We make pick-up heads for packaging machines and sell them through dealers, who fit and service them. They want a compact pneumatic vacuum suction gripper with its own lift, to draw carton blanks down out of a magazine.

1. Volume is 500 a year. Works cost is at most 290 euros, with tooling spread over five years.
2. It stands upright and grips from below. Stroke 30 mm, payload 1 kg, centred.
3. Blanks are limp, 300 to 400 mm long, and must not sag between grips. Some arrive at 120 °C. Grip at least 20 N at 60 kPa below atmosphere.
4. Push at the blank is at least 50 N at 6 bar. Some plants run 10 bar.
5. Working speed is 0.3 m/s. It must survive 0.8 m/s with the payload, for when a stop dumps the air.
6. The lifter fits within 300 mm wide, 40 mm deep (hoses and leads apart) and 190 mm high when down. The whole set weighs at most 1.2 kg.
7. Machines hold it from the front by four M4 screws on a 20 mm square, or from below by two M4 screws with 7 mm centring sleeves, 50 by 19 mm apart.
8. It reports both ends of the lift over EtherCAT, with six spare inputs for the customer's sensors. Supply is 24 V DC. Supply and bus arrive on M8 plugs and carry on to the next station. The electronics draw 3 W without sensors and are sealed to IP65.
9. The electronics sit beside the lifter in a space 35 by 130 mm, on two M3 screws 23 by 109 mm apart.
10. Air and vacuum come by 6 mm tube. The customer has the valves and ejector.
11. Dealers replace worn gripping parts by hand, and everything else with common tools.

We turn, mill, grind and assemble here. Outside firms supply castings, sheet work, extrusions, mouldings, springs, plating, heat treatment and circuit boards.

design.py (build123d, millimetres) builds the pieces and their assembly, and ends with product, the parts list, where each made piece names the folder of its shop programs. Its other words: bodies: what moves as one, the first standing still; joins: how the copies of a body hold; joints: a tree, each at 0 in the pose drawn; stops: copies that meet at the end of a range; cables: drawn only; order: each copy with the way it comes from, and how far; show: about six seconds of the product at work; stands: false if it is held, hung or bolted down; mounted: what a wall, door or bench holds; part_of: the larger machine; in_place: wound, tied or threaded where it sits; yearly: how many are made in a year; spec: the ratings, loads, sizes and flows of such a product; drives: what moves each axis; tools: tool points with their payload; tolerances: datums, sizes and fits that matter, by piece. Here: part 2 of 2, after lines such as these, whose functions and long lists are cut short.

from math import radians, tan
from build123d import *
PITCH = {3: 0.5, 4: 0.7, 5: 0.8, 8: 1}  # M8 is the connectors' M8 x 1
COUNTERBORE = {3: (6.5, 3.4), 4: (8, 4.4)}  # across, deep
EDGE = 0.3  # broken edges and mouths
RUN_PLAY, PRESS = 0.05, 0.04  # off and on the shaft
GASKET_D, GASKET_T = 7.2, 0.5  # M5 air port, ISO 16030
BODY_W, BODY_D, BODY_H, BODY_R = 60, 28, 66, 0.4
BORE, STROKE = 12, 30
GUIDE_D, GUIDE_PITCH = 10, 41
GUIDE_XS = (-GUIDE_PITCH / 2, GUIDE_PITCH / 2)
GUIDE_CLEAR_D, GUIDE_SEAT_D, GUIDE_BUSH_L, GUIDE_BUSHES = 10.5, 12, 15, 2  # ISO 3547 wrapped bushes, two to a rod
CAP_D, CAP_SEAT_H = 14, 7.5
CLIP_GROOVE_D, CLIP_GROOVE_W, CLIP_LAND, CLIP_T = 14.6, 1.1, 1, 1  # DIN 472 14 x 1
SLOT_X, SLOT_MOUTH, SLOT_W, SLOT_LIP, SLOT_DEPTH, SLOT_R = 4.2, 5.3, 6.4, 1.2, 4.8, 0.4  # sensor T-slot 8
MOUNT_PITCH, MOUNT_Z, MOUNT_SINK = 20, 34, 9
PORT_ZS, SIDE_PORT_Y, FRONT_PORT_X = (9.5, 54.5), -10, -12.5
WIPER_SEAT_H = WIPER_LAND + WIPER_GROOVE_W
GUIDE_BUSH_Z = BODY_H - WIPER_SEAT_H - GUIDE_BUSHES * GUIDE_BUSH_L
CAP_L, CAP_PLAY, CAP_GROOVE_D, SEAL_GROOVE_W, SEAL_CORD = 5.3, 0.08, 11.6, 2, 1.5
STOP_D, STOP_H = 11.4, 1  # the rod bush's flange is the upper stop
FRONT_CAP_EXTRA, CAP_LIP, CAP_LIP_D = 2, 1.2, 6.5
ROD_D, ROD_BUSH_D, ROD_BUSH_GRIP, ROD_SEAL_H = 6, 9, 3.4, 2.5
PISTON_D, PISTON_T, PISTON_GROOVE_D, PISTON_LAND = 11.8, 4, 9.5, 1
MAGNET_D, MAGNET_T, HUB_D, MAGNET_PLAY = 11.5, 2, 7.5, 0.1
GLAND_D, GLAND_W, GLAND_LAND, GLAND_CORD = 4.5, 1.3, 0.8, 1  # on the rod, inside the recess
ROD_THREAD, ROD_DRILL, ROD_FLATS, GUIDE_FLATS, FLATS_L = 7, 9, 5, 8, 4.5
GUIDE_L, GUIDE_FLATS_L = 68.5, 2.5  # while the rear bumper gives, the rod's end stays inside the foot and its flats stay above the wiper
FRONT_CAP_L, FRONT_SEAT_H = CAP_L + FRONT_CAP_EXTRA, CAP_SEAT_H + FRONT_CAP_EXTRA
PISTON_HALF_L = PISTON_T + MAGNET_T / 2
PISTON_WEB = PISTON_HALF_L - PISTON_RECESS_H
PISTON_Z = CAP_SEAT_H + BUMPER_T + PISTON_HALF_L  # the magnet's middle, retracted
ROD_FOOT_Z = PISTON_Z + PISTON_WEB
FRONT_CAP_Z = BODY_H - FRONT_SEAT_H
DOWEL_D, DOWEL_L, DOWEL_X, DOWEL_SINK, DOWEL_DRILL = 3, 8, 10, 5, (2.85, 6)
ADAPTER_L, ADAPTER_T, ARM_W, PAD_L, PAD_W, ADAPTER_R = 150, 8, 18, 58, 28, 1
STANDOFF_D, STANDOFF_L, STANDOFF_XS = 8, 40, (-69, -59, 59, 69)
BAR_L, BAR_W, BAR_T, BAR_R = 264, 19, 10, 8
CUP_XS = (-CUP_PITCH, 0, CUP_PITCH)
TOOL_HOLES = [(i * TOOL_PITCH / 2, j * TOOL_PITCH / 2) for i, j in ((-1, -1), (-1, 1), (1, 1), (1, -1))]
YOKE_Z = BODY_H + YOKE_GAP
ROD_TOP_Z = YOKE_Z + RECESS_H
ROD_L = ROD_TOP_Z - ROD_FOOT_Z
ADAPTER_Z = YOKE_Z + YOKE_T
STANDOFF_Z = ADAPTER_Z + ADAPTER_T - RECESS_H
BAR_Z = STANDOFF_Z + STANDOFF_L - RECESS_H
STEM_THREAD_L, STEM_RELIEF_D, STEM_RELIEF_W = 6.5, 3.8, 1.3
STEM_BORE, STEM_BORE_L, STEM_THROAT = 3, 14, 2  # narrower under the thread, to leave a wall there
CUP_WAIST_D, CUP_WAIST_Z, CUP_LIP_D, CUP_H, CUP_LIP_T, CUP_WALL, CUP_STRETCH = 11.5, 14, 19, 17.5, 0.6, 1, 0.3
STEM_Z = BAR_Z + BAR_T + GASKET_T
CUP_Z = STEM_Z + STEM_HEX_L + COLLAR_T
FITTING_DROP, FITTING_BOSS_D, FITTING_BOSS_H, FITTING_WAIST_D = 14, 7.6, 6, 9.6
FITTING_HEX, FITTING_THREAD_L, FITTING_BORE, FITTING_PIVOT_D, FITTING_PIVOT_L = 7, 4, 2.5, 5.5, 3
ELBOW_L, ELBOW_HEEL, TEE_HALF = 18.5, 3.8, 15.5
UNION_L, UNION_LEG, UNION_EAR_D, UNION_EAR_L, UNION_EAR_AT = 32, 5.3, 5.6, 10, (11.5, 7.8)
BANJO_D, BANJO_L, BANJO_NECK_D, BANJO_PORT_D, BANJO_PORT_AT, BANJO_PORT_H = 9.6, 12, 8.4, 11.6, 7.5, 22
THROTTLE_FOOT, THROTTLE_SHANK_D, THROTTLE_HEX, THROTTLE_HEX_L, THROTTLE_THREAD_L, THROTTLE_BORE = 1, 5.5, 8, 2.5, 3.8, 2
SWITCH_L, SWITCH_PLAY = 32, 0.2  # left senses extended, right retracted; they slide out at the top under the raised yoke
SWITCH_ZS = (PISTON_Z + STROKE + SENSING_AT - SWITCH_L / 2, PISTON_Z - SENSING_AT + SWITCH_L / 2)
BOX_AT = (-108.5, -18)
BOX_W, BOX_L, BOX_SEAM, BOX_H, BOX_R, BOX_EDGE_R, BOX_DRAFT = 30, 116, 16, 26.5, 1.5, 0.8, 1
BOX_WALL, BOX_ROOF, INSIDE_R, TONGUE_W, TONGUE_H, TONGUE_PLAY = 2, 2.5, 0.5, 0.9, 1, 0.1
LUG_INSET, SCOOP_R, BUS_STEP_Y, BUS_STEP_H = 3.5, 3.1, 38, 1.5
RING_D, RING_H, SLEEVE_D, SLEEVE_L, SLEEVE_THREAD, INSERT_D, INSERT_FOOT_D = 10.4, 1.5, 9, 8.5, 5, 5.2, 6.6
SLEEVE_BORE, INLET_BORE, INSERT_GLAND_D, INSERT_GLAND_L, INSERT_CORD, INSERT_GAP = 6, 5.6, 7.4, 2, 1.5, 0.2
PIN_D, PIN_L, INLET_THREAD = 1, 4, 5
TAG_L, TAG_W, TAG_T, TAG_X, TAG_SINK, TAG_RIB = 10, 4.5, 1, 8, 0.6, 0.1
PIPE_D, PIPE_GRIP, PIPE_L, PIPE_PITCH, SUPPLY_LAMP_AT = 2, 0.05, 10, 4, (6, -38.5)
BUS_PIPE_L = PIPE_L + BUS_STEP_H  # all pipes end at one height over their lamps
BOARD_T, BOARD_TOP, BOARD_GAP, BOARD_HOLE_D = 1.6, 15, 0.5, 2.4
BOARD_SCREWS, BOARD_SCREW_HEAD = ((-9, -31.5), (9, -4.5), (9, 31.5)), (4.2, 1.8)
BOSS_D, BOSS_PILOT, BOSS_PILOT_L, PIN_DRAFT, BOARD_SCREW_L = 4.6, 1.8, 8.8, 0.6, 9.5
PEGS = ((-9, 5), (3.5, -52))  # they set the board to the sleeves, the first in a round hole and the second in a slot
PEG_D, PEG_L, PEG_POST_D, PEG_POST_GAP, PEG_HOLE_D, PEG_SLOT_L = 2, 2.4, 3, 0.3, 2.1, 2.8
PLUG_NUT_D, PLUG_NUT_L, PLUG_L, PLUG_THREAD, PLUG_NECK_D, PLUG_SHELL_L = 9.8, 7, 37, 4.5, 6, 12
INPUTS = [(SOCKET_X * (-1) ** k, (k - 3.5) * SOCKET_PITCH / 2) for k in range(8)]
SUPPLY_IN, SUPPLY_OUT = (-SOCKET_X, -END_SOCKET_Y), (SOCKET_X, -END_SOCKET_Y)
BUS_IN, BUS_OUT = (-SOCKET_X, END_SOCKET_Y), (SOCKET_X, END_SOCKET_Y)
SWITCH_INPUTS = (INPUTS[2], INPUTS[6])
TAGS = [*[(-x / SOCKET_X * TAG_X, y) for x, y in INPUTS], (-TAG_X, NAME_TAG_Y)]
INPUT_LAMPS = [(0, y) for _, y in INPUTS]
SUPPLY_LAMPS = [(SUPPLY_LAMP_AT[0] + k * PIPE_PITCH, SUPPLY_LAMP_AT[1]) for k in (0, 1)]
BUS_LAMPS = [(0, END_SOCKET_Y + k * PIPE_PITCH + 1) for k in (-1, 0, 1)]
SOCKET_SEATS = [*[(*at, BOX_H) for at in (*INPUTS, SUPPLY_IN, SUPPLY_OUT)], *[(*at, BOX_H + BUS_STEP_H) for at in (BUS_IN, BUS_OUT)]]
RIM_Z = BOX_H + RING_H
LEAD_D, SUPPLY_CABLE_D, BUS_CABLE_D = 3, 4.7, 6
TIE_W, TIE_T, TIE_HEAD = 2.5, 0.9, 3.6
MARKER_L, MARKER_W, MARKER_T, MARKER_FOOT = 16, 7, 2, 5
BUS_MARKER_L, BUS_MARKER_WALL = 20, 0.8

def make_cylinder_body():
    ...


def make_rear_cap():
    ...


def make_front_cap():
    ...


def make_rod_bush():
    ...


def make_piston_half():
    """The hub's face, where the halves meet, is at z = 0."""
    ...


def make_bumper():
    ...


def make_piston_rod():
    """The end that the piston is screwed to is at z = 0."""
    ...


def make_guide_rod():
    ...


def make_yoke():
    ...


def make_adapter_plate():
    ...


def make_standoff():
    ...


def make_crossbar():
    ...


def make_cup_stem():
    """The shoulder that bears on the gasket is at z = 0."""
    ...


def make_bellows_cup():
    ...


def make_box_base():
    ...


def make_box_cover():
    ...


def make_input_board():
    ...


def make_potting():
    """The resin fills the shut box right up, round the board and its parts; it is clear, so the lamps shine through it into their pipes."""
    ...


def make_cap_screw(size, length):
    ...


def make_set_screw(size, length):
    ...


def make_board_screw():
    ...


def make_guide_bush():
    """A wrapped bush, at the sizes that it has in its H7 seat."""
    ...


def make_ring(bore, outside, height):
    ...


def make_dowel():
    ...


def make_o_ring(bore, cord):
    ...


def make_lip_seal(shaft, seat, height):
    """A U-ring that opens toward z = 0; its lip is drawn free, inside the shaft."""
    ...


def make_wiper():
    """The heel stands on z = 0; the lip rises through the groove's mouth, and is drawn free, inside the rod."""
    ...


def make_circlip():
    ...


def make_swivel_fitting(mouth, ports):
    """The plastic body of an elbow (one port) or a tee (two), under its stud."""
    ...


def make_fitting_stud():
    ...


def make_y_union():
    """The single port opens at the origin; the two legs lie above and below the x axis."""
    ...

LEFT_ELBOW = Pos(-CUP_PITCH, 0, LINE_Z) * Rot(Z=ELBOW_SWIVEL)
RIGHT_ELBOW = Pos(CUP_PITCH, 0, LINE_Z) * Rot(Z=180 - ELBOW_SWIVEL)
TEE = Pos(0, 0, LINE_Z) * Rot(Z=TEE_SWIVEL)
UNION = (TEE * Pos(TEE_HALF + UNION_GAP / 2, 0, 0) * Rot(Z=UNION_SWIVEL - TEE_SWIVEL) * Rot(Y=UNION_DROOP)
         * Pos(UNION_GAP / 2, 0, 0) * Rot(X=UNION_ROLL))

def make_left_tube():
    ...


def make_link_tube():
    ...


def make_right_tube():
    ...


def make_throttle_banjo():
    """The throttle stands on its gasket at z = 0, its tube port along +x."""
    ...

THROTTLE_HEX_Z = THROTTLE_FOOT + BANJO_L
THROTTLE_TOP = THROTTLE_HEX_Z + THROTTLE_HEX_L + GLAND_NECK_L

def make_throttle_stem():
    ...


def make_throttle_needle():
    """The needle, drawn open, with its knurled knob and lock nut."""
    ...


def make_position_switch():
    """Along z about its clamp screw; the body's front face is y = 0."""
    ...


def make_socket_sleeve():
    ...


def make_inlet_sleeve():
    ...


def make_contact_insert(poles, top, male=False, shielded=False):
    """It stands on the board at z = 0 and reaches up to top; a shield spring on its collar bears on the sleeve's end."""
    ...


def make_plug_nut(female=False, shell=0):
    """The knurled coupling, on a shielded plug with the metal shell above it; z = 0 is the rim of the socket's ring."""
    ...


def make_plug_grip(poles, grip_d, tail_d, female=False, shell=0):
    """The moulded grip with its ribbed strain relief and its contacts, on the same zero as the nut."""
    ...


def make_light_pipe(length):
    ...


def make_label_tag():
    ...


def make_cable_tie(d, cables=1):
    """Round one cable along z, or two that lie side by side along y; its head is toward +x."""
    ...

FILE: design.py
def make_cable_marker(d):
    """A label holder beside a cable along z; the tie's band runs through its foot."""
    with BuildPart() as marker:
        with Locations((d / 2 + TIE_T, 0, -MARKER_FOOT / 2)):
            Box(MARKER_T, MARKER_W, MARKER_L, align=(Align.MIN, Align.CENTER, Align.MIN))
        fillet(marker.edges().filter_by(Axis.X), 1)
        Box(d / 2 + 2 * TIE_T, d, MARKER_FOOT, align=(Align.MIN, Align.CENTER, Align.CENTER))
        Cylinder(d / 2 + TIE_T, TIE_W, mode=Mode.SUBTRACT)
        Hole(d / 2)
    return marker.part


def make_bus_marker():
    """A clear sleeve that grips the bus cable along z, with a flat pocket for its label toward +x."""
    with BuildPart() as marker:
        with BuildSketch():
            Circle(BUS_CABLE_D / 2 + BUS_MARKER_WALL)
            with Locations((BUS_CABLE_D / 2 + MARKER_T / 2 + BUS_MARKER_WALL / 2, 0)):
                RectangleRounded(MARKER_T + BUS_MARKER_WALL, MARKER_W, BUS_MARKER_WALL)
                Rectangle(MARKER_T - BUS_MARKER_WALL, MARKER_W - 2 * BUS_MARKER_WALL, mode=Mode.SUBTRACT)
            Circle(BUS_CABLE_D / 2, mode=Mode.SUBTRACT)
        extrude(amount=BUS_MARKER_L / 2, both=True)
    return marker.part


# ================================================================ Cable runs
def on_box(at, z):
    return (BOX_AT[0] + at[0], BOX_AT[1] + at[1], z)


SWITCH_Y = -BODY_D / 2 + SLOT_DEPTH / 2
PLUG_TOP = RIM_Z + PLUG_L
LOOP = [(36, 53), (45, 81), (46, 98), (42, 113), (31, 127), (14, 138)]  # x, z where the two leads run side by side
LOOP_Y = -24
UPPER_LEAD = [(-SLOT_X, SWITCH_Y, SWITCH_ZS[0] - SWITCH_L / 2), (-3.5, -15, 15.5), (0.5, -20.5, 12.5), (6.5, -26, 15.5), (17.5, -27, 26), (28, -28.5, 39),
              *[(x, LOOP_Y - LEAD_D / 2, z) for x, z in LOOP], (-4, -26, 145), (-24, -26, 149), (-46, -27, 146), (-66, -28, 137), (-80, -30, 123),
              (-90, -31, 104), (-98, -31, 80), on_box(SWITCH_INPUTS[0], PLUG_TOP)]
LOWER_LEAD = [(SLOT_X, SWITCH_Y, SWITCH_ZS[1] + SWITCH_L / 2), (3.5, -14.5, 48), (4, -20.5, 51), (7.5, -28, 50.5), (14.5, -31, 48.5), (24.5, -28, 47.5),
              *[(x, LOOP_Y + LEAD_D / 2, z) for x, z in LOOP], (-4, -22, 141), (-24, -21, 138), (-42, -20, 132), (-58, -18, 123), (-72, -15, 114),
              (-86, -7, 100), (-93, -1, 90), (-99, 3, 79), on_box(SWITCH_INPUTS[1], PLUG_TOP)]
SUPPLY_RUN = [on_box(SUPPLY_IN, PLUG_TOP), (-112, -63, 81), (-108, -63, 93), (-101, -62, 113), (-93, -58, 137), (-86, -52, 157), (-79, -42, 173), (-72, -28, 185),
              (-64, -10, 196), (-55, 15, 199), (-46, 50, 188), (-41, 90, 162), (-45, 130, 125), (-58, 165, 86), (-72, 187, 67), (-86, 205, 73), (-92, 220, 101)]
BUS_RUN = [on_box(BUS_IN, PLUG_TOP + BUS_STEP_H), (-113.5, 28, 81), (-110.5, 29, 96), (-102, 32, 122), (-90, 36, 142), (-73, 42, 158), (-47, 50, 171), (-17, 60, 177),
           (10, 70, 174), (34, 80, 160), (49, 88, 138), (54, 94, 112), (49, 98, 87), (32, 100, 55), (5, 96, 32), (-20, 90, 12)]


def headings(run, first):
    """The direction at each point of a run: first at its start, then from neighbour to neighbour."""
    points = [Vector(p) for p in run]
    ways = [Vector(first), *[(b - a).normalized() for a, b in zip(points, points[2:])], (points[-1] - points[-2]).normalized()]
    if run in (UPPER_LEAD, LOWER_LEAD):
        ways[-1] = Vector(0, 0, -1)
    return ways


RUNS = {"upper": (UPPER_LEAD, (0, 0, -1)), "lower": (LOWER_LEAD, (0, 0, 1)), "supply": (SUPPLY_RUN, (0, 0, 1)), "bus": (BUS_RUN, (0, 0, 1))}


def on_cable(name, k, toward):
    """A place on point k of a run: z along the cable, x as near to toward as can be."""
    run, first = RUNS[name]
    way, side = headings(run, first)[k], Vector(toward)
    return Location(Plane(run[k], x_dir=side - way * side.dot(way), z_dir=way))


def on_loop(k, side):
    (x0, z0), (x, z), (x1, z1) = (*LOOP, (-4, 143))[k - 1:k + 2]
    way = Vector(x1 - x0, 0, z1 - z0).normalized()
    return Location(Plane((x, LOOP_Y, z), x_dir=Vector(0, side, 0).cross(way), z_dir=way))


def cable(name, d, finish):
    run, first = RUNS[name]
    return {"d": d, "finish": finish, "through": [["frame", list(p), [round(v, 3) for v in way]] for p, way in zip(run, headings(run, first))]}


if __name__ == "__main__":
    FLIP = Rot(X=180)
    BOX = Pos(*BOX_AT, 0)
    throttles = [Location(Plane((-BODY_W / 2 - GASKET_T, SIDE_PORT_Y, z), x_dir=(0, 0, 1), z_dir=(-1, 0, 0))) for z in PORT_ZS]
    switches = [Pos(x, -BODY_D / 2, z) for x, z in zip((-SLOT_X, SLOT_X), SWITCH_ZS)]
    halves = [Pos(0, 0, PISTON_Z) * FLIP, Pos(0, 0, PISTON_Z)]
    caps = [Pos(0, 0, CAP_SEAT_H) * FLIP, Pos(0, 0, FRONT_CAP_Z)]
    sensor_plugs = [Pos(*on_box(at, RIM_Z)) for at in SWITCH_INPUTS]
    supply_plug, bus_plug = Pos(*on_box(SUPPLY_IN, RIM_Z)), Pos(*on_box(BUS_IN, RIM_Z + BUS_STEP_H))
    lead_marks = [("upper", 3, (0.3, -1, -0.6)), ("lower", 4, (0, -0.6, 1)), ("upper", -2, (-1, 0, 0)), ("lower", -2, (-1, -0.5, 0))]
    supply_mark = ("supply", 1, (-1, 0.6, 0))

    m3x10, m4x12, m4x16, gasket = make_cap_screw(3, 10), make_cap_screw(4, 12), make_cap_screw(4, 16), make_ring(5, GASKET_D, GASKET_T)
    guide_bush, guide_rod, piston_half, bumper = make_guide_bush(), make_guide_rod(), make_piston_half(), make_bumper()
    standoff, stem, cup, stud = make_standoff(), make_cup_stem(), make_bellows_cup(), make_fitting_stud()
    sleeve, pipe, tag, nut = make_socket_sleeve(), make_light_pipe(PIPE_L), make_label_tag(), make_plug_nut()

    assembly = Compound(children=[
        make_cylinder_body(),  # Cylinder body-1
        *[Pos(x, 0, GUIDE_BUSH_Z + k * GUIDE_BUSH_L) * guide_bush for k in range(GUIDE_BUSHES) for x in GUIDE_XS],  # Guide bush
        *[Pos(x, 0, BODY_H - WIPER_SEAT_H) * make_wiper() for x in GUIDE_XS],  # Wiper
        caps[0] * make_rear_cap(),  # Rear cap-1
        caps[1] * make_front_cap(),  # Front cap-1
        caps[1] * make_rod_bush(),  # Rod bush-1
        caps[1] * Pos(0, 0, FRONT_CAP_L - CAP_LIP - ROD_SEAL_H) * make_lip_seal(ROD_D, ROD_BUSH_D, ROD_SEAL_H),  # Rod seal-1
        *[cap * Pos(0, 0, CAP_L / 2) * make_o_ring(11, SEAL_CORD) for cap in caps],  # Cap O-ring
        *[Pos(0, 0, z) * make_circlip() for z in (CLIP_LAND + CLIP_GROOVE_W - CLIP_T, BODY_H - CLIP_LAND - CLIP_GROOVE_W)],  # Circlip
        *[Pos(FRONT_PORT_X, -BODY_D / 2 + EDGE, z) * Rot(X=90) * make_set_screw(5, 5) for z in PORT_ZS],  # Port plug
        *[place * Pos(0, 0, -GASKET_T) * gasket for place in throttles],  # Port gasket
        *[place * make_throttle_stem() for place in throttles],  # Throttle stem
        *[place * make_throttle_banjo() for place in throttles],  # Throttle banjo
        *[place * make_throttle_needle() for place in throttles],  # Throttle needle
        *[place * make_position_switch() for place in switches],  # Position switch
        *[place * Pos(0, SLOT_DEPTH - 4, 0) * Rot(X=90) * make_set_screw(3, 4) for place in switches],  # Switch screw

        Pos(0, 0, ROD_FOOT_Z) * make_piston_rod(),  # Piston rod-1
        *[half * piston_half for half in halves],  # Piston half
        *[half * Pos(0, 0, PISTON_HALF_L - PISTON_LAND - SEAL_GROOVE_W / 2) * make_o_ring(9, SEAL_CORD) for half in halves],  # Piston seal
        *[Pos(0, 0, z) * bumper for z in (CAP_SEAT_H, PISTON_Z + PISTON_HALF_L)],  # Bumper
        Pos(0, 0, PISTON_Z - MAGNET_T / 2) * make_ring(HUB_D + MAGNET_PLAY, MAGNET_D, MAGNET_T - MAGNET_PLAY),  # Magnet ring-1
        Pos(0, 0, ROD_FOOT_Z + GLAND_LAND + GLAND_W / 2) * make_o_ring(GLAND_D, GLAND_CORD),  # Piston O-ring-1
        halves[0] * Pos(0, 0, PISTON_WEB) * m3x10,  # Piston screw, thread lock-1
        *[Pos(x, 0, ROD_TOP_Z - GUIDE_L) * guide_rod for x in GUIDE_XS],  # Guide rod
        Pos(0, 0, YOKE_Z) * make_yoke(),  # Yoke-1
        *[Pos(x, 0, ADAPTER_Z - COUNTERBORE[4][1]) * m4x12 for x in GUIDE_XS],  # Guide rod screw, thread lock
        Pos(0, 0, ADAPTER_Z - COUNTERBORE[3][1]) * m3x10,  # Piston rod screw, thread lock-1
        *[Pos(x, 0, ADAPTER_Z - DOWEL_SINK) * make_dowel() for x in (-DOWEL_X, DOWEL_X)],  # Dowel

        Pos(0, 0, ADAPTER_Z) * make_adapter_plate(),  # Adapter plate-1
        *[Pos(x, y, ADAPTER_Z + ADAPTER_T) * m4x16 for x, y in TOOL_HOLES],  # Adapter screw
        *[Pos(x, 0, STANDOFF_Z) * standoff for x in STANDOFF_XS],  # Standoff
        *[Pos(x, 0, ADAPTER_Z) * FLIP * m4x12 for x in STANDOFF_XS],  # Standoff screw
        Pos(0, 0, BAR_Z) * make_crossbar(),  # Crossbar-1
        *[Pos(x, 0, BAR_Z + BAR_T - COUNTERBORE[4][1]) * m4x12 for x in STANDOFF_XS],  # Crossbar screw
        *[Pos(x, 0, STEM_Z - GASKET_T) * gasket for x in CUP_XS],  # Stem gasket
        *[Pos(x, 0, STEM_Z) * stem for x in CUP_XS],  # Cup stem
        *[Pos(x, 0, CUP_Z) * cup for x in CUP_XS],  # Bellows cup
        *[Pos(x, 0, BAR_Z - GASKET_T) * gasket for x in CUP_XS],  # Fitting gasket
        *[place * stud for place in (LEFT_ELBOW, RIGHT_ELBOW)],  # Elbow stud
        *[place * make_swivel_fitting(ELBOW_L, 1) for place in (LEFT_ELBOW, RIGHT_ELBOW)],  # Vacuum elbow
        TEE * stud,  # Tee stud-1
        TEE * make_swivel_fitting(TEE_HALF, 2),  # Vacuum tee-1
        UNION * make_y_union(),  # Y union-1
        make_left_tube(),  # Left tube-1
        make_link_tube(),  # Link tube-1
        make_right_tube(),  # Right tube-1

        BOX * make_box_base(),  # Box base-1
        BOX * make_box_cover(),  # Box cover-1
        BOX * Pos(0, 0, BOARD_TOP - BOARD_T) * make_input_board(),  # Input board-1
        *[Pos(*on_box(at, BOARD_TOP - BOARD_T)) * FLIP * make_board_screw() for at in BOARD_SCREWS],  # Board screw
        *[Pos(*on_box(at, BOX_H)) * sleeve for at in (*INPUTS, SUPPLY_OUT)],  # Socket sleeve
        *[Pos(*on_box(at, BOX_H + BUS_STEP_H)) * sleeve for at in (BUS_IN, BUS_OUT)],  # Socket sleeve
        Pos(*on_box(SUPPLY_IN, BOX_H)) * make_inlet_sleeve(),  # Inlet sleeve-1
        *[Pos(*on_box(at, BOARD_TOP)) * make_contact_insert(3, RIM_Z) for at in INPUTS],  # Input socket
        Pos(*on_box(SUPPLY_IN, BOARD_TOP)) * make_contact_insert(4, RIM_Z, male=True),  # Supply inlet-1
        Pos(*on_box(SUPPLY_OUT, BOARD_TOP)) * make_contact_insert(4, RIM_Z),  # Supply outlet-1
        *[Pos(*on_box(at, BOARD_TOP)) * make_contact_insert(4, RIM_Z + BUS_STEP_H, shielded=True) for at in (BUS_IN, BUS_OUT)],  # Bus socket
        *[BOX * Pos(x, y, z - SLEEVE_L + INSERT_GLAND_L / 2) * make_o_ring(5, INSERT_CORD) for x, y, z in SOCKET_SEATS],  # Insert O-ring
        BOX * make_potting(),  # Potting-1
        *[Pos(*on_box(at, BOX_H)) * pipe for at in (*INPUT_LAMPS, *SUPPLY_LAMPS)],  # Light pipe
        *[Pos(*on_box(at, BOX_H + BUS_STEP_H)) * make_light_pipe(BUS_PIPE_L) for at in BUS_LAMPS],  # Bus light pipe
        *[Pos(*on_box(at, BOX_H - TAG_SINK)) * tag for at in TAGS],  # Label tag
        *[place * nut for place in sensor_plugs],  # Sensor plug nut
        *[place * make_plug_grip(3, 8.6, 7) for place in sensor_plugs],  # Sensor plug
        supply_plug * make_plug_nut(female=True),  # Supply plug nut-1
        supply_plug * make_plug_grip(4, 9.2, 7, female=True),  # Supply plug-1
        bus_plug * make_plug_nut(shell=PLUG_SHELL_L),  # Bus plug nut-1
        bus_plug * make_plug_grip(4, 9, 7.6, shell=PLUG_SHELL_L),  # Bus plug-1
        *[place * make_cable_tie(LEAD_D, 2) for place in (on_loop(1, -1), on_loop(5, -1))],  # Bundle tie
        *[on_cable(*mark) * Rot(Z=180) * make_cable_tie(LEAD_D) for mark in lead_marks],  # Lead tie
        *[on_cable(*mark) * make_cable_marker(LEAD_D) for mark in lead_marks],  # Lead marker
        on_cable(*supply_mark) * Rot(Z=180) * make_cable_tie(SUPPLY_CABLE_D),  # Supply tie-1
        on_cable(*supply_mark) * make_cable_marker(SUPPLY_CABLE_D),  # Supply marker-1
        on_cable("bus", 1, (1, 0, 0)) * make_bus_marker(),  # Bus marker-1
    ])


def copies(name, count):
    return [f"{name}-{k + 1}" for k in range(count)]


def made(folder, material, finish, **more):
    return {"folder": folder, "material": material, "finish": finish, **more}


def bought(name, material, finish, grams, *threads, **more):
    return {"bought": name, "material": material, "finish": finish, "grams": grams, **({"threads": list(threads)} if threads else {}), **more}


def thread(male, size, start, end):
    """A thread from one point to another; a plain number is a height on the z axis."""
    start, end = (list(p) if isinstance(p, tuple) else [0, 0, p] for p in (start, end))
    return {"male": male, "d": size, "pitch": PITCH[size], "from": start, "to": end}


def put(names, way=None, travel=None):
    step = {"put": [names] if isinstance(names, str) else names}
    return {**step, "from": list(way), "travel": travel} if way else step


def threaded(name):
    return {"put": [name], "in_place": "threaded"}


ABOVE, BELOW, LEFT, FRONT = (0, 0, 1), (0, 0, -1), (-1, 0, 0), (0, -1, 0)
THROTTLE = "one-way throttle valve M5 to 6 mm tube, meter-out, with lock nut"
ELBOW, BRANCH_TEE = "push-in swivel elbow M5 to 6 mm tube", "push-in swivel branch tee M5 to 6 mm tube"
GASKET = bought("M5 port gasket 5 x 7.2 x 0.5, NBR on steel", "steel", "black plastic", 0.1)
SENSOR_PLUG, SUPPLY_PLUG = "M8 3-pole plug moulded on the switch's lead, 60 V 4 A", "M8 4-pole supply cordset socket 30 V 4 A"
BUS_PLUG = "M8 4-pole shielded EtherCAT cordset plug"
FITTING_GREY, TUBE_WHITE, SATIN = "#b9b2a6 plastic", "#d9d2c4 plastic", "anodised aluminium"
STUD_THREAD = thread(True, 5, FITTING_DROP - GASKET_T, FITTING_DROP - GASKET_T + FITTING_THREAD_L)
NUT_THREAD = thread(True, 8, 0, -PLUG_THREAD)
SOCKETS = [*copies("Input socket", 8), "Supply inlet-1", "Supply outlet-1", *copies("Bus socket", 2)]
SLEEVES = [*copies("Socket sleeve", 11), "Inlet sleeve-1"]
PIPES = [*copies("Light pipe", 10), *copies("Bus light pipe", 3)]
TAGS_AND_TIES = [*copies("Bundle tie", 2), *copies("Lead tie", 4), *copies("Lead marker", 4), "Supply tie-1", "Supply marker-1"]
UNION_INLET = (UNION * Pos(UNION_L - 1, 0, -UNION_LEG)).position
UNION_WAY = Plane(UNION).x_dir

product = {
    "name": "Three-cup vacuum suction gripper on a guided pneumatic cylinder",
    "yearly": 500,
    "part_of": "packaging machine",
    "stands": False,
    "mounted": ["Cylinder body-1", "Box base-1"],
    "pieces": {
        "Cylinder body": made("cylinder_body", "aluminium 6063-T6", SATIN),
        "Rear cap": made("rear_cap", "aluminium 6061-T6", SATIN),
        "Front cap": made("front_cap", "aluminium 6061-T6", SATIN),
        "Rod bush": made("rod_bush", "phosphor bronze", "bronze"),
        "Piston rod": made("piston_rod", "stainless steel 303", "stainless steel", threads=[thread(False, 3, 0, ROD_THREAD), thread(False, 3, ROD_L, ROD_L - ROD_THREAD)]),
        "Piston half": made("piston_half", "aluminium 6061-T6", "aluminium"),
        "Bumper": made("bumper", "TPU", "#c9b27a rubber"),  # 95 Shore A
        "Guide rod": made("guide_rod", "stainless steel 420", "stainless steel"),
        "Yoke": made("yoke", "steel C45", "nickel"),
        "Adapter plate": made("adapter_plate", "aluminium 6061-T6", SATIN),
        "Standoff": made("standoff", "stainless steel 303", "stainless steel"),
        "Crossbar": made("crossbar", "aluminium 6061-T6", SATIN, threads=[thread(False, 5, (x, 0, 0), (x, 0, BAR_T)) for x in CUP_XS]),
        "Cup stem": made("cup_stem", "brass C360", "nickel", threads=[thread(True, 5, -STEM_RELIEF_W, -STEM_THREAD_L)]),
        "Bellows cup": made("bellows_cup", "silicone", "#e6dcd4 rubber"),
        "Box base": made("box_base", "PA6-GF30", "black plastic"),
        "Box cover": made("box_cover", "PA6-GF30", "black plastic"),
        "Input board": made("input_board", "FR4", "green"),

        "Guide bush": bought("wrapped plain bush ISO 3547 10 x 12 x 15, PTFE and sintered bronze on steel", "bronze", "bronze", 3.7),
        "Wiper": bought("snap-in rod wiper 10 x 15 x 2.2 / 3.2, NBR 90 Shore A", "rubber NBR", "black rubber", 0.3),
        "Rod seal": bought("U-ring rod seal 6 x 9 x 2.5 polyurethane", "TPU", "#2f6fb0 rubber", 0.1),
        "Cap O-ring": {"bought": "ORING 11x1.5", "material": "rubber NBR"},
        "Piston seal": {"bought": "ORING 9x1.5", "material": "rubber NBR"},
        "Piston O-ring": {"bought": "ORING 4.5x1", "material": "rubber NBR"},
        "Circlip": bought("internal circlip DIN 472 14 x 1", "spring steel", "blackened steel", 0.4, flexible=True),
        "Magnet ring": bought("NdFeB ring magnet N35H 11.5 x 7.6 x 1.9, axial, nickel plated", "NdFeB", "nickel", 0.8),  # 8 mT at the switches, which need 2.8
        # The piston rod's two screws are class 12.9, at 1 N m: their 1.7 kN of preload is more than the hardest blow on a stop.
        "Piston screw, thread lock": {"bought": "ISO4762 M3x10", "finish": "blackened steel"},
        "Piston rod screw, thread lock": {"bought": "ISO4762 M3x10", "finish": "blackened steel"},
        "Guide rod screw, thread lock": {"bought": "ISO4762 M4x12", "finish": "stainless steel"},
        # The next three are set in medium thread lock too, at 2 N m.
        "Adapter screw": {"bought": "ISO4762 M4x16", "finish": "stainless steel"},
        "Standoff screw": {"bought": "ISO4762 M4x12", "finish": "stainless steel"},
        "Crossbar screw": {"bought": "ISO4762 M4x12", "finish": "stainless steel"},
        "Dowel": {"bought": "ISO2338 3x8"},
        "Port plug": {"bought": "ISO4026 M5x5", "finish": "stainless steel"},  # set in thread sealant
        "Switch screw": {"bought": "ISO4026 M3x4", "finish": "stainless steel"},  # comes with the switch, and jacks it against the slot's lips
        "Board screw": {"bought": "TAPPING 2.2x9.5"},
        "Port gasket": GASKET, "Stem gasket": GASKET, "Fitting gasket": GASKET,
        "Throttle stem": bought(THROTTLE, "brass", "nickel", 3.5, thread(True, 5, 0, -THROTTLE_THREAD_L), thread(False, 3, THROTTLE_TOP, THROTTLE_HEX_Z - 2)),
        "Throttle banjo": bought(THROTTLE, "PBT", FITTING_GREY, 2.5),
        "Throttle needle": bought(THROTTLE, "brass", "nickel", 1.5, thread(True, 3, THROTTLE_TOP, THROTTLE_HEX_Z - 2)),
        "Position switch": bought("magnetic cylinder position sensor for T-slot 8, PNP 24 V 100 mA", "PA6", "black plastic", 3,
                                  thread(False, 3, (0, 0, 0), (0, SLOT_DEPTH - SWITCH_PLAY, 0))),
        "Elbow stud": bought(ELBOW, "brass", "brass", 3, STUD_THREAD),
        "Vacuum elbow": bought(ELBOW, "PBT", FITTING_GREY, 2.5),
        "Tee stud": bought(BRANCH_TEE, "brass", "brass", 3, STUD_THREAD),
        "Vacuum tee": bought(BRANCH_TEE, "PBT", FITTING_GREY, 4),
        "Y union": bought("push-in Y union for 6 mm tube", "PBT", FITTING_GREY, 6),
        "Left tube": bought("polyurethane air tube 6 x 4, 119 long", "TPU", TUBE_WHITE, 2.2),
        "Link tube": bought("polyurethane air tube 6 x 4, 29 long", "TPU", TUBE_WHITE, 0.5),
        "Right tube": bought("polyurethane air tube 6 x 4, 83 long", "TPU", TUBE_WHITE, 1.6),

        "Socket sleeve": bought("M8 x 1 knurled press-in socket shell", "brass", "nickel", 1.4, thread(False, 8, RING_H, RING_H - SLEEVE_THREAD)),
        "Inlet sleeve": bought("M8 x 1 knurled press-in plug shell", "brass", "nickel", 3, thread(True, 8, RING_H, RING_H + INLET_THREAD)),
        "Input socket": bought("M8 3-pole SMD socket insert 60 V 4 A", "PA6", "black plastic", 0.7),
        "Supply inlet": bought("M8 4-pole SMD pin insert 30 V 4 A", "PA6", "black plastic", 0.8),
        "Supply outlet": bought("M8 4-pole SMD socket insert 30 V 4 A", "PA6", "black plastic", 0.8),
        "Bus socket": bought("M8 4-pole SMD EtherCAT socket insert with shield spring", "PA6", "#8fb840 plastic", 0.8),
        "Insert O-ring": {"bought": "ORING 5x1.5", "material": "rubber NBR"},
        "Potting": bought("clear two-part polyurethane potting resin", "resin", "clear", 55),
        "Light pipe": bought("press-in light pipe 2 x 10 with a flat head", "PC", "clear", 0.04),
        "Bus light pipe": bought("press-in light pipe 2 x 11.5 with a flat head", "PC", "clear", 0.05),
        "Label tag": bought("press-in marking tag 10 x 4.5 with crush ribs", "PA6", "white plastic", 0.05),
        "Sensor plug nut": bought(SENSOR_PLUG, "brass", "nickel", 3, NUT_THREAD),
        "Sensor plug": bought(SENSOR_PLUG, "PVC", "black plastic", 3),
        "Supply plug nut": bought(SUPPLY_PLUG, "brass", "nickel", 2, thread(False, 8, 0, INLET_THREAD + 0.5)),
        "Supply plug": bought(SUPPLY_PLUG, "PVC", "black plastic", 4),
        "Bus plug nut": bought(BUS_PLUG, "brass", "nickel", 3, NUT_THREAD),
        "Bus plug": bought(BUS_PLUG, "PVC", "black plastic", 5),
        "Bundle tie": bought("cable tie 2.5 x 100, on two leads", "PA6", "black plastic", 0.15),
        "Lead tie": bought("cable tie 2.5 x 100, on one lead", "PA6", "black plastic", 0.1),
        "Supply tie": bought("cable tie 2.5 x 100, on a 5 mm cable", "PA6", "black plastic", 0.15),
        "Lead marker": bought("cable marker tag for 3 mm cable", "PVC", "#dcd6d6 plastic", 0.3),
        "Supply marker": bought("cable marker tag for 5 mm cable", "PVC", "#dcd6d6 plastic", 0.3),
        "Bus marker": bought("cable marker sleeve for 6 mm cable", "PVC", "clear", 0.6),
    },
    "bodies": {
        "frame": ["Cylinder body-1"],
        "slide": ["Piston rod-1", *copies("Piston half", 2), *copies("Piston seal", 2), "Bumper-2", "Magnet ring-1", "Piston O-ring-1",
                  "Piston screw, thread lock-1", *copies("Guide rod", 2), "Yoke-1", *copies("Guide rod screw, thread lock", 2),
                  "Piston rod screw, thread lock-1", *copies("Dowel", 2), "Adapter plate-1", *copies("Adapter screw", 4), *copies("Standoff", 4),
                  *copies("Standoff screw", 4), "Crossbar-1", *copies("Crossbar screw", 4), *copies("Stem gasket", 3), *copies("Cup stem", 3),
                  *copies("Bellows cup", 3), *copies("Fitting gasket", 3), *copies("Elbow stud", 2), *copies("Vacuum elbow", 2), "Tee stud-1",
                  "Vacuum tee-1", "Y union-1", "Left tube-1", "Link tube-1", "Right tube-1"],
    },
    "joins": [
        *[[bush, "Cylinder body-1", "press"] for bush in copies("Guide bush", 4)],
        *[[wiper, "Cylinder body-1", "snap"] for wiper in copies("Wiper", 2)],
        ["Rod bush-1", "Front cap-1", "press"],
        ["Bumper-1", "Rear cap-1", "snap"], ["Bumper-2", "Piston rod-1", "snap"],
        *[[dowel, "Yoke-1", "press"] for dowel in copies("Dowel", 2)],  # m6 in H7 is a light drive fit, and the adapter shuts them in
        *[[f"Bellows cup-{k}", f"Cup stem-{k}", "snap"] for k in (1, 2, 3)],  # stretched over the barb
        ["Left tube-1", "Vacuum elbow-1", "press"], ["Left tube-1", "Vacuum tee-1", "press"],
        ["Link tube-1", "Vacuum tee-1", "press"], ["Link tube-1", "Y union-1", "press"],
        ["Right tube-1", "Y union-1", "press"], ["Right tube-1", "Vacuum elbow-2", "press"],
        *[[copy, "Box cover-1", "press"] for copy in SLEEVES + PIPES + copies("Label tag", len(TAGS))],
        *[[socket, "Input board-1", "solder"] for socket in SOCKETS],
        *[[f"Lead tie-{k}", f"Lead marker-{k}", "tie"] for k in (1, 2, 3, 4)], ["Supply tie-1", "Supply marker-1", "tie"],
        ["Box base-1", "Box cover-1", "glue"],  # a bead all round the tongue keeps the resin in until it has set
        *[["Potting-1", shell, "glue"] for shell in ("Box cover-1", "Box base-1")],  # the resin makes one block of the box, which is changed as a whole
    ],
    "joints": [{"name": "lift", "type": "slide", "on": "frame", "moves": "slide", "at": [0, 0, PISTON_Z], "axis": [0, 0, 1], "range": [0, STROKE]}],
    "stops": [{"joint": "lift", "at": 0, "between": ["Piston half-1", "Bumper-1"]},
              {"joint": "lift", "at": STROKE, "between": ["Bumper-2", "Rod bush-1"]}],
    # 113 mm2 of piston: 68 N at 6 bar and 113 N at 10 bar going out; 51 N at 6 bar coming back. Slide and payload weigh 15 N.
    # Both throttles are locked at 300 mm/s, loaded or empty: 0.07 J with the payload, which squeezes a bumper by 16%.
    # At the full 800 mm/s the loaded slide brings 0.49 J: a bumper gives 1.3 of its 4 mm at 1.1 kN, and no metal meets.
    "drives": [{"joint": "lift", "by": ["Cylinder body-1", "Piston half-1"], "rated": 68, "peak": 113, "speed": 800, "brake": False}],
    "tools": [{"on": "Bellows cup-2", "at": [0, 0, CUP_Z + CUP_H], "payload_kg": 1}],  # centred, and covering all three cups: they share one line
    # Us: 24 V DC (20.4 to 28.8), 4 A through, from the host by the dark cable to the supply inlet; fused to 1.1 A for the box.
    # Up: 24 V DC, 4 A, only passed on to the supply outlet. 3.3 V, 0.25 A: from Us by the board's step-down converter.
    # Sensor rail: 24 V, 0.5 A, from Us by its own 0.75 A resettable fuse to pin 1 of the eight inputs.
    # Extended switch (left slot): grey lead to input 3. Retracted switch (right slot): grey lead to input 7.
    # Bus: EtherCAT by the green cable to the left bus socket, on to the next station from the right one.
    # Air, 6 bar: the host's 5/2 valve feeds the two throttles; its stop button dumps the air, and its soft-start valve lets it back.
    # Vacuum, -60 kPa: the host's ejector feeds the Y's free leg.
    "cables": [cable("upper", LEAD_D, "#6a6a6c rubber"), cable("lower", LEAD_D, "#6a6a6c rubber"),
               cable("supply", SUPPLY_CABLE_D, "#3a3b3d rubber"), cable("bus", BUS_CABLE_D, "#4f8f2a rubber")],
    "order": [
        put("Cylinder body-1"),
        put(copies("Guide bush", 4)[:2], ABOVE, 40),
        put(copies("Guide bush", 4)[2:], ABOVE, 25),
        put(copies("Wiper", 2), ABOVE, 10),  # folded, and let spring into their grooves
        {"group": "rear cap", "steps": [put("Rear cap-1"), put("Cap O-ring-1", BELOW, 8), put("Bumper-1", ABOVE, 6)]},
        put("@rear cap", BELOW, 15),
        put("Circlip-1", BELOW, 8),
        {"group": "front half", "steps": [put("Piston half-2"), put("Piston seal-2", ABOVE, 6)]},
        {"group": "rear half", "steps": [put("Piston half-1"), put("Piston seal-1", BELOW, 6)]},
        # The piston's screw is drawn up in a 12 mm sleeve, which lines the halves up, with a spanner on the rod's flats.
        {"group": "piston", "steps": [put("Piston rod-1"), put("Bumper-2", BELOW, 10), put("Piston O-ring-1", BELOW, 5), put("@front half", BELOW, 8),
                                      put("Magnet ring-1", BELOW, 5), put("@rear half", BELOW, 5), put("Piston screw, thread lock-1", BELOW, 15)]},
        # Bore, piston seals, rod seal, rod bush, wipers and all three rods are greased for life: lithium soap, NLGI 2.
        put("@piston", ABOVE, 65),

        {"group": "front cap", "steps": [put("Front cap-1"), put("Rod seal-1", BELOW, 10), put("Rod bush-1", BELOW, 8), put("Cap O-ring-2", BELOW, 10)]},
        put("@front cap", ABOVE, 22),  # over a thimble that covers the rod's flats
        put("Circlip-2", ABOVE, 12),
        put(copies("Guide rod", 2), ABOVE, 70),
        {"group": "yoke", "steps": [put("Yoke-1"), put(copies("Dowel", 2), ABOVE, 10)]},
        put("@yoke", ABOVE, 10),
        put([*copies("Guide rod screw, thread lock", 2), "Piston rod screw, thread lock-1"], ABOVE, 20),
        put(copies("Port plug", 2), FRONT, 8),
        put(copies("Port gasket", 2), LEFT, 5),
        *[put([f"Throttle stem-{k}", f"Throttle banjo-{k}", f"Throttle needle-{k}"], LEFT, 10) for k in (1, 2)],
        put(copies("Position switch", 2), BELOW, 60),
        put(copies("Switch screw", 2), FRONT, 8),
        {"group": "adapter", "steps": [put("Adapter plate-1"), put(copies("Standoff", 4), ABOVE, 6), put(copies("Standoff screw", 4), BELOW, 16)]},
        put("@adapter", ABOVE, 12),
        put(copies("Adapter screw", 4), ABOVE, 20),
        {"group": "crossbar", "steps": [
            put("Crossbar-1"), put(copies("Stem gasket", 3), ABOVE, 5), put(copies("Cup stem", 3), ABOVE, 10), put(copies("Fitting gasket", 3), BELOW, 5),
            *[put([f"Elbow stud-{k}", f"Vacuum elbow-{k}"], BELOW, 8) for k in (1, 2)], put(["Tee stud-1", "Vacuum tee-1"], BELOW, 8),
            threaded("Link tube-1"), put("Y union-1", UNION_WAY, 15), threaded("Left tube-1"), threaded("Right tube-1")]},  # tubes are bowed and pushed home
        put("@crossbar", ABOVE, 30),
        put(copies("Crossbar screw", 4), ABOVE, 20),
        put(copies("Bellows cup", 3), ABOVE, 10),
        {"group": "board", "steps": [put("Input board-1"), put(SOCKETS, ABOVE, 5), put(copies("Insert O-ring", 12), ABOVE, 14)]},
        {"group": "box", "steps": [
            put("Box cover-1"), put(SLEEVES, ABOVE, 8), put(PIPES, ABOVE, 14), put("@board", BELOW, 22),
            put(copies("Board screw", 3), BELOW, 12), put("Box base-1", BELOW, 10),
            {"put": ["Potting-1"], "in_place": "poured"},  # upside down, under vacuum, until it stands in both holes of the floor
            put(copies("Label tag", len(TAGS)), ABOVE, 4)]},
        put("@box", LEFT, 50),
        *[put([f"Sensor plug nut-{k}", f"Sensor plug-{k}"], ABOVE, 8) for k in (1, 2)],
        put(["Supply plug nut-1", "Supply plug-1"], ABOVE, 8),
        put(["Bus plug nut-1", "Bus plug-1"], ABOVE, 8),
        threaded("Bus marker-1"),
        *[{"put": [copy], "in_place": "tied"} for copy in TAGS_AND_TIES],
    ],
    # Out to the work, wait for vacuum, draw it back; out again to hand it over, vent, and home.
    "show": [{"move": {"lift": STROKE}, "seconds": 1}, {"move": {"lift": STROKE}, "seconds": 0.5}, {"move": {"lift": 0}, "seconds": 1.2},
             {"move": {"lift": 0}, "seconds": 0.5}, {"move": {"lift": STROKE}, "seconds": 1.2}, {"move": {"lift": STROKE}, "seconds": 0.5},
             {"move": {"lift": 0}, "seconds": 1}],
    "tolerances": {
        "Cylinder body": {"general": "ISO 2768-mK", "datums": [[0, BODY_D / 2 - 2, 0], [0, BORE / 2, MOUNT_Z]], "features": [
            {"at": [0, BORE / 2, MOUNT_Z], "size": "H8", "ra": 0.4},  # as anodised and polished
            *[{"at": [x, GUIDE_SEAT_D / 2, GUIDE_BUSH_Z + GUIDE_BUSH_L / 2], "size": "H7", "position": 0.03} for x in GUIDE_XS]]},
        "Box cover": {"datums": [[BOARD_SCREWS[1][0] + BOSS_D / 3, BOARD_SCREWS[1][1], BOARD_TOP], [PEGS[0][0] + PEG_D / 2, PEGS[0][1], BOARD_TOP - BOARD_T / 2]],
                      "features": [{"at": [x, y, z - BOX_ROOF / 2], "d": SLEEVE_D, "position": 0.3} for x, y, z in SOCKET_SEATS]},
        "Front cap": {"features": [{"at": [ROD_BUSH_D / 2, 0, ROD_BUSH_GRIP / 2], "size": "H7"}]},
        "Rod bush": {"features": [{"at": [(ROD_BUSH_D + PRESS) / 2, 0, ROD_BUSH_GRIP / 2], "size": "h7"}]},
        "Guide rod": {"features": [{"at": [(GUIDE_D - RUN_PLAY) / 2, 0, GUIDE_L / 2], "size": "h6", "ra": 0.4}]},
        "Piston rod": {"features": [{"at": [(ROD_D - RUN_PLAY) / 2, 0, ROD_L / 2], "size": "h7", "ra": 0.4}]},
    },
    "spec": {
        "grams": 980,  # an estimate: 850 for the lifter, 130 for the box and its plugs
        "volts": 24, "watts": 3, "ip": 65,  # the box without sensors; tight once every socket has a plug or a cap
        "loads": [{"in": "Cylinder body-1", "bar": 10}, {"on": "Bellows cup-2", "newtons": 10, "way": [0, 0, 1]},
                  {"on": "Crossbar-1", "newtons": 68, "way": [0, 0, -1]}, {"on": "Yoke-1", "newtons": 21, "way": [0, 1, 0]}],
        "flows": [
            {"of": "air", "bar": 6, "in": [-BODY_W / 2 - GASKET_T - BANJO_PORT_AT, SIDE_PORT_Y, PORT_ZS[0] + BANJO_PORT_H - 1], "out": [0, (BORE + STOP_D) / 4, PORT_ZS[0]]},
            {"of": "air", "bar": 6, "in": [-BODY_W / 2 - GASKET_T - BANJO_PORT_AT, SIDE_PORT_Y, PORT_ZS[1] + BANJO_PORT_H - 1], "out": [0, (BORE + ROD_D) / 4, MOUNT_Z]},
            *[{"of": "air", "bar": -0.6, "in": [x, 0, CUP_Z + CUP_WAIST_Z], "out": list(UNION_INLET), "bore": STEM_THROAT} for x in CUP_XS],
        ],
    },
}
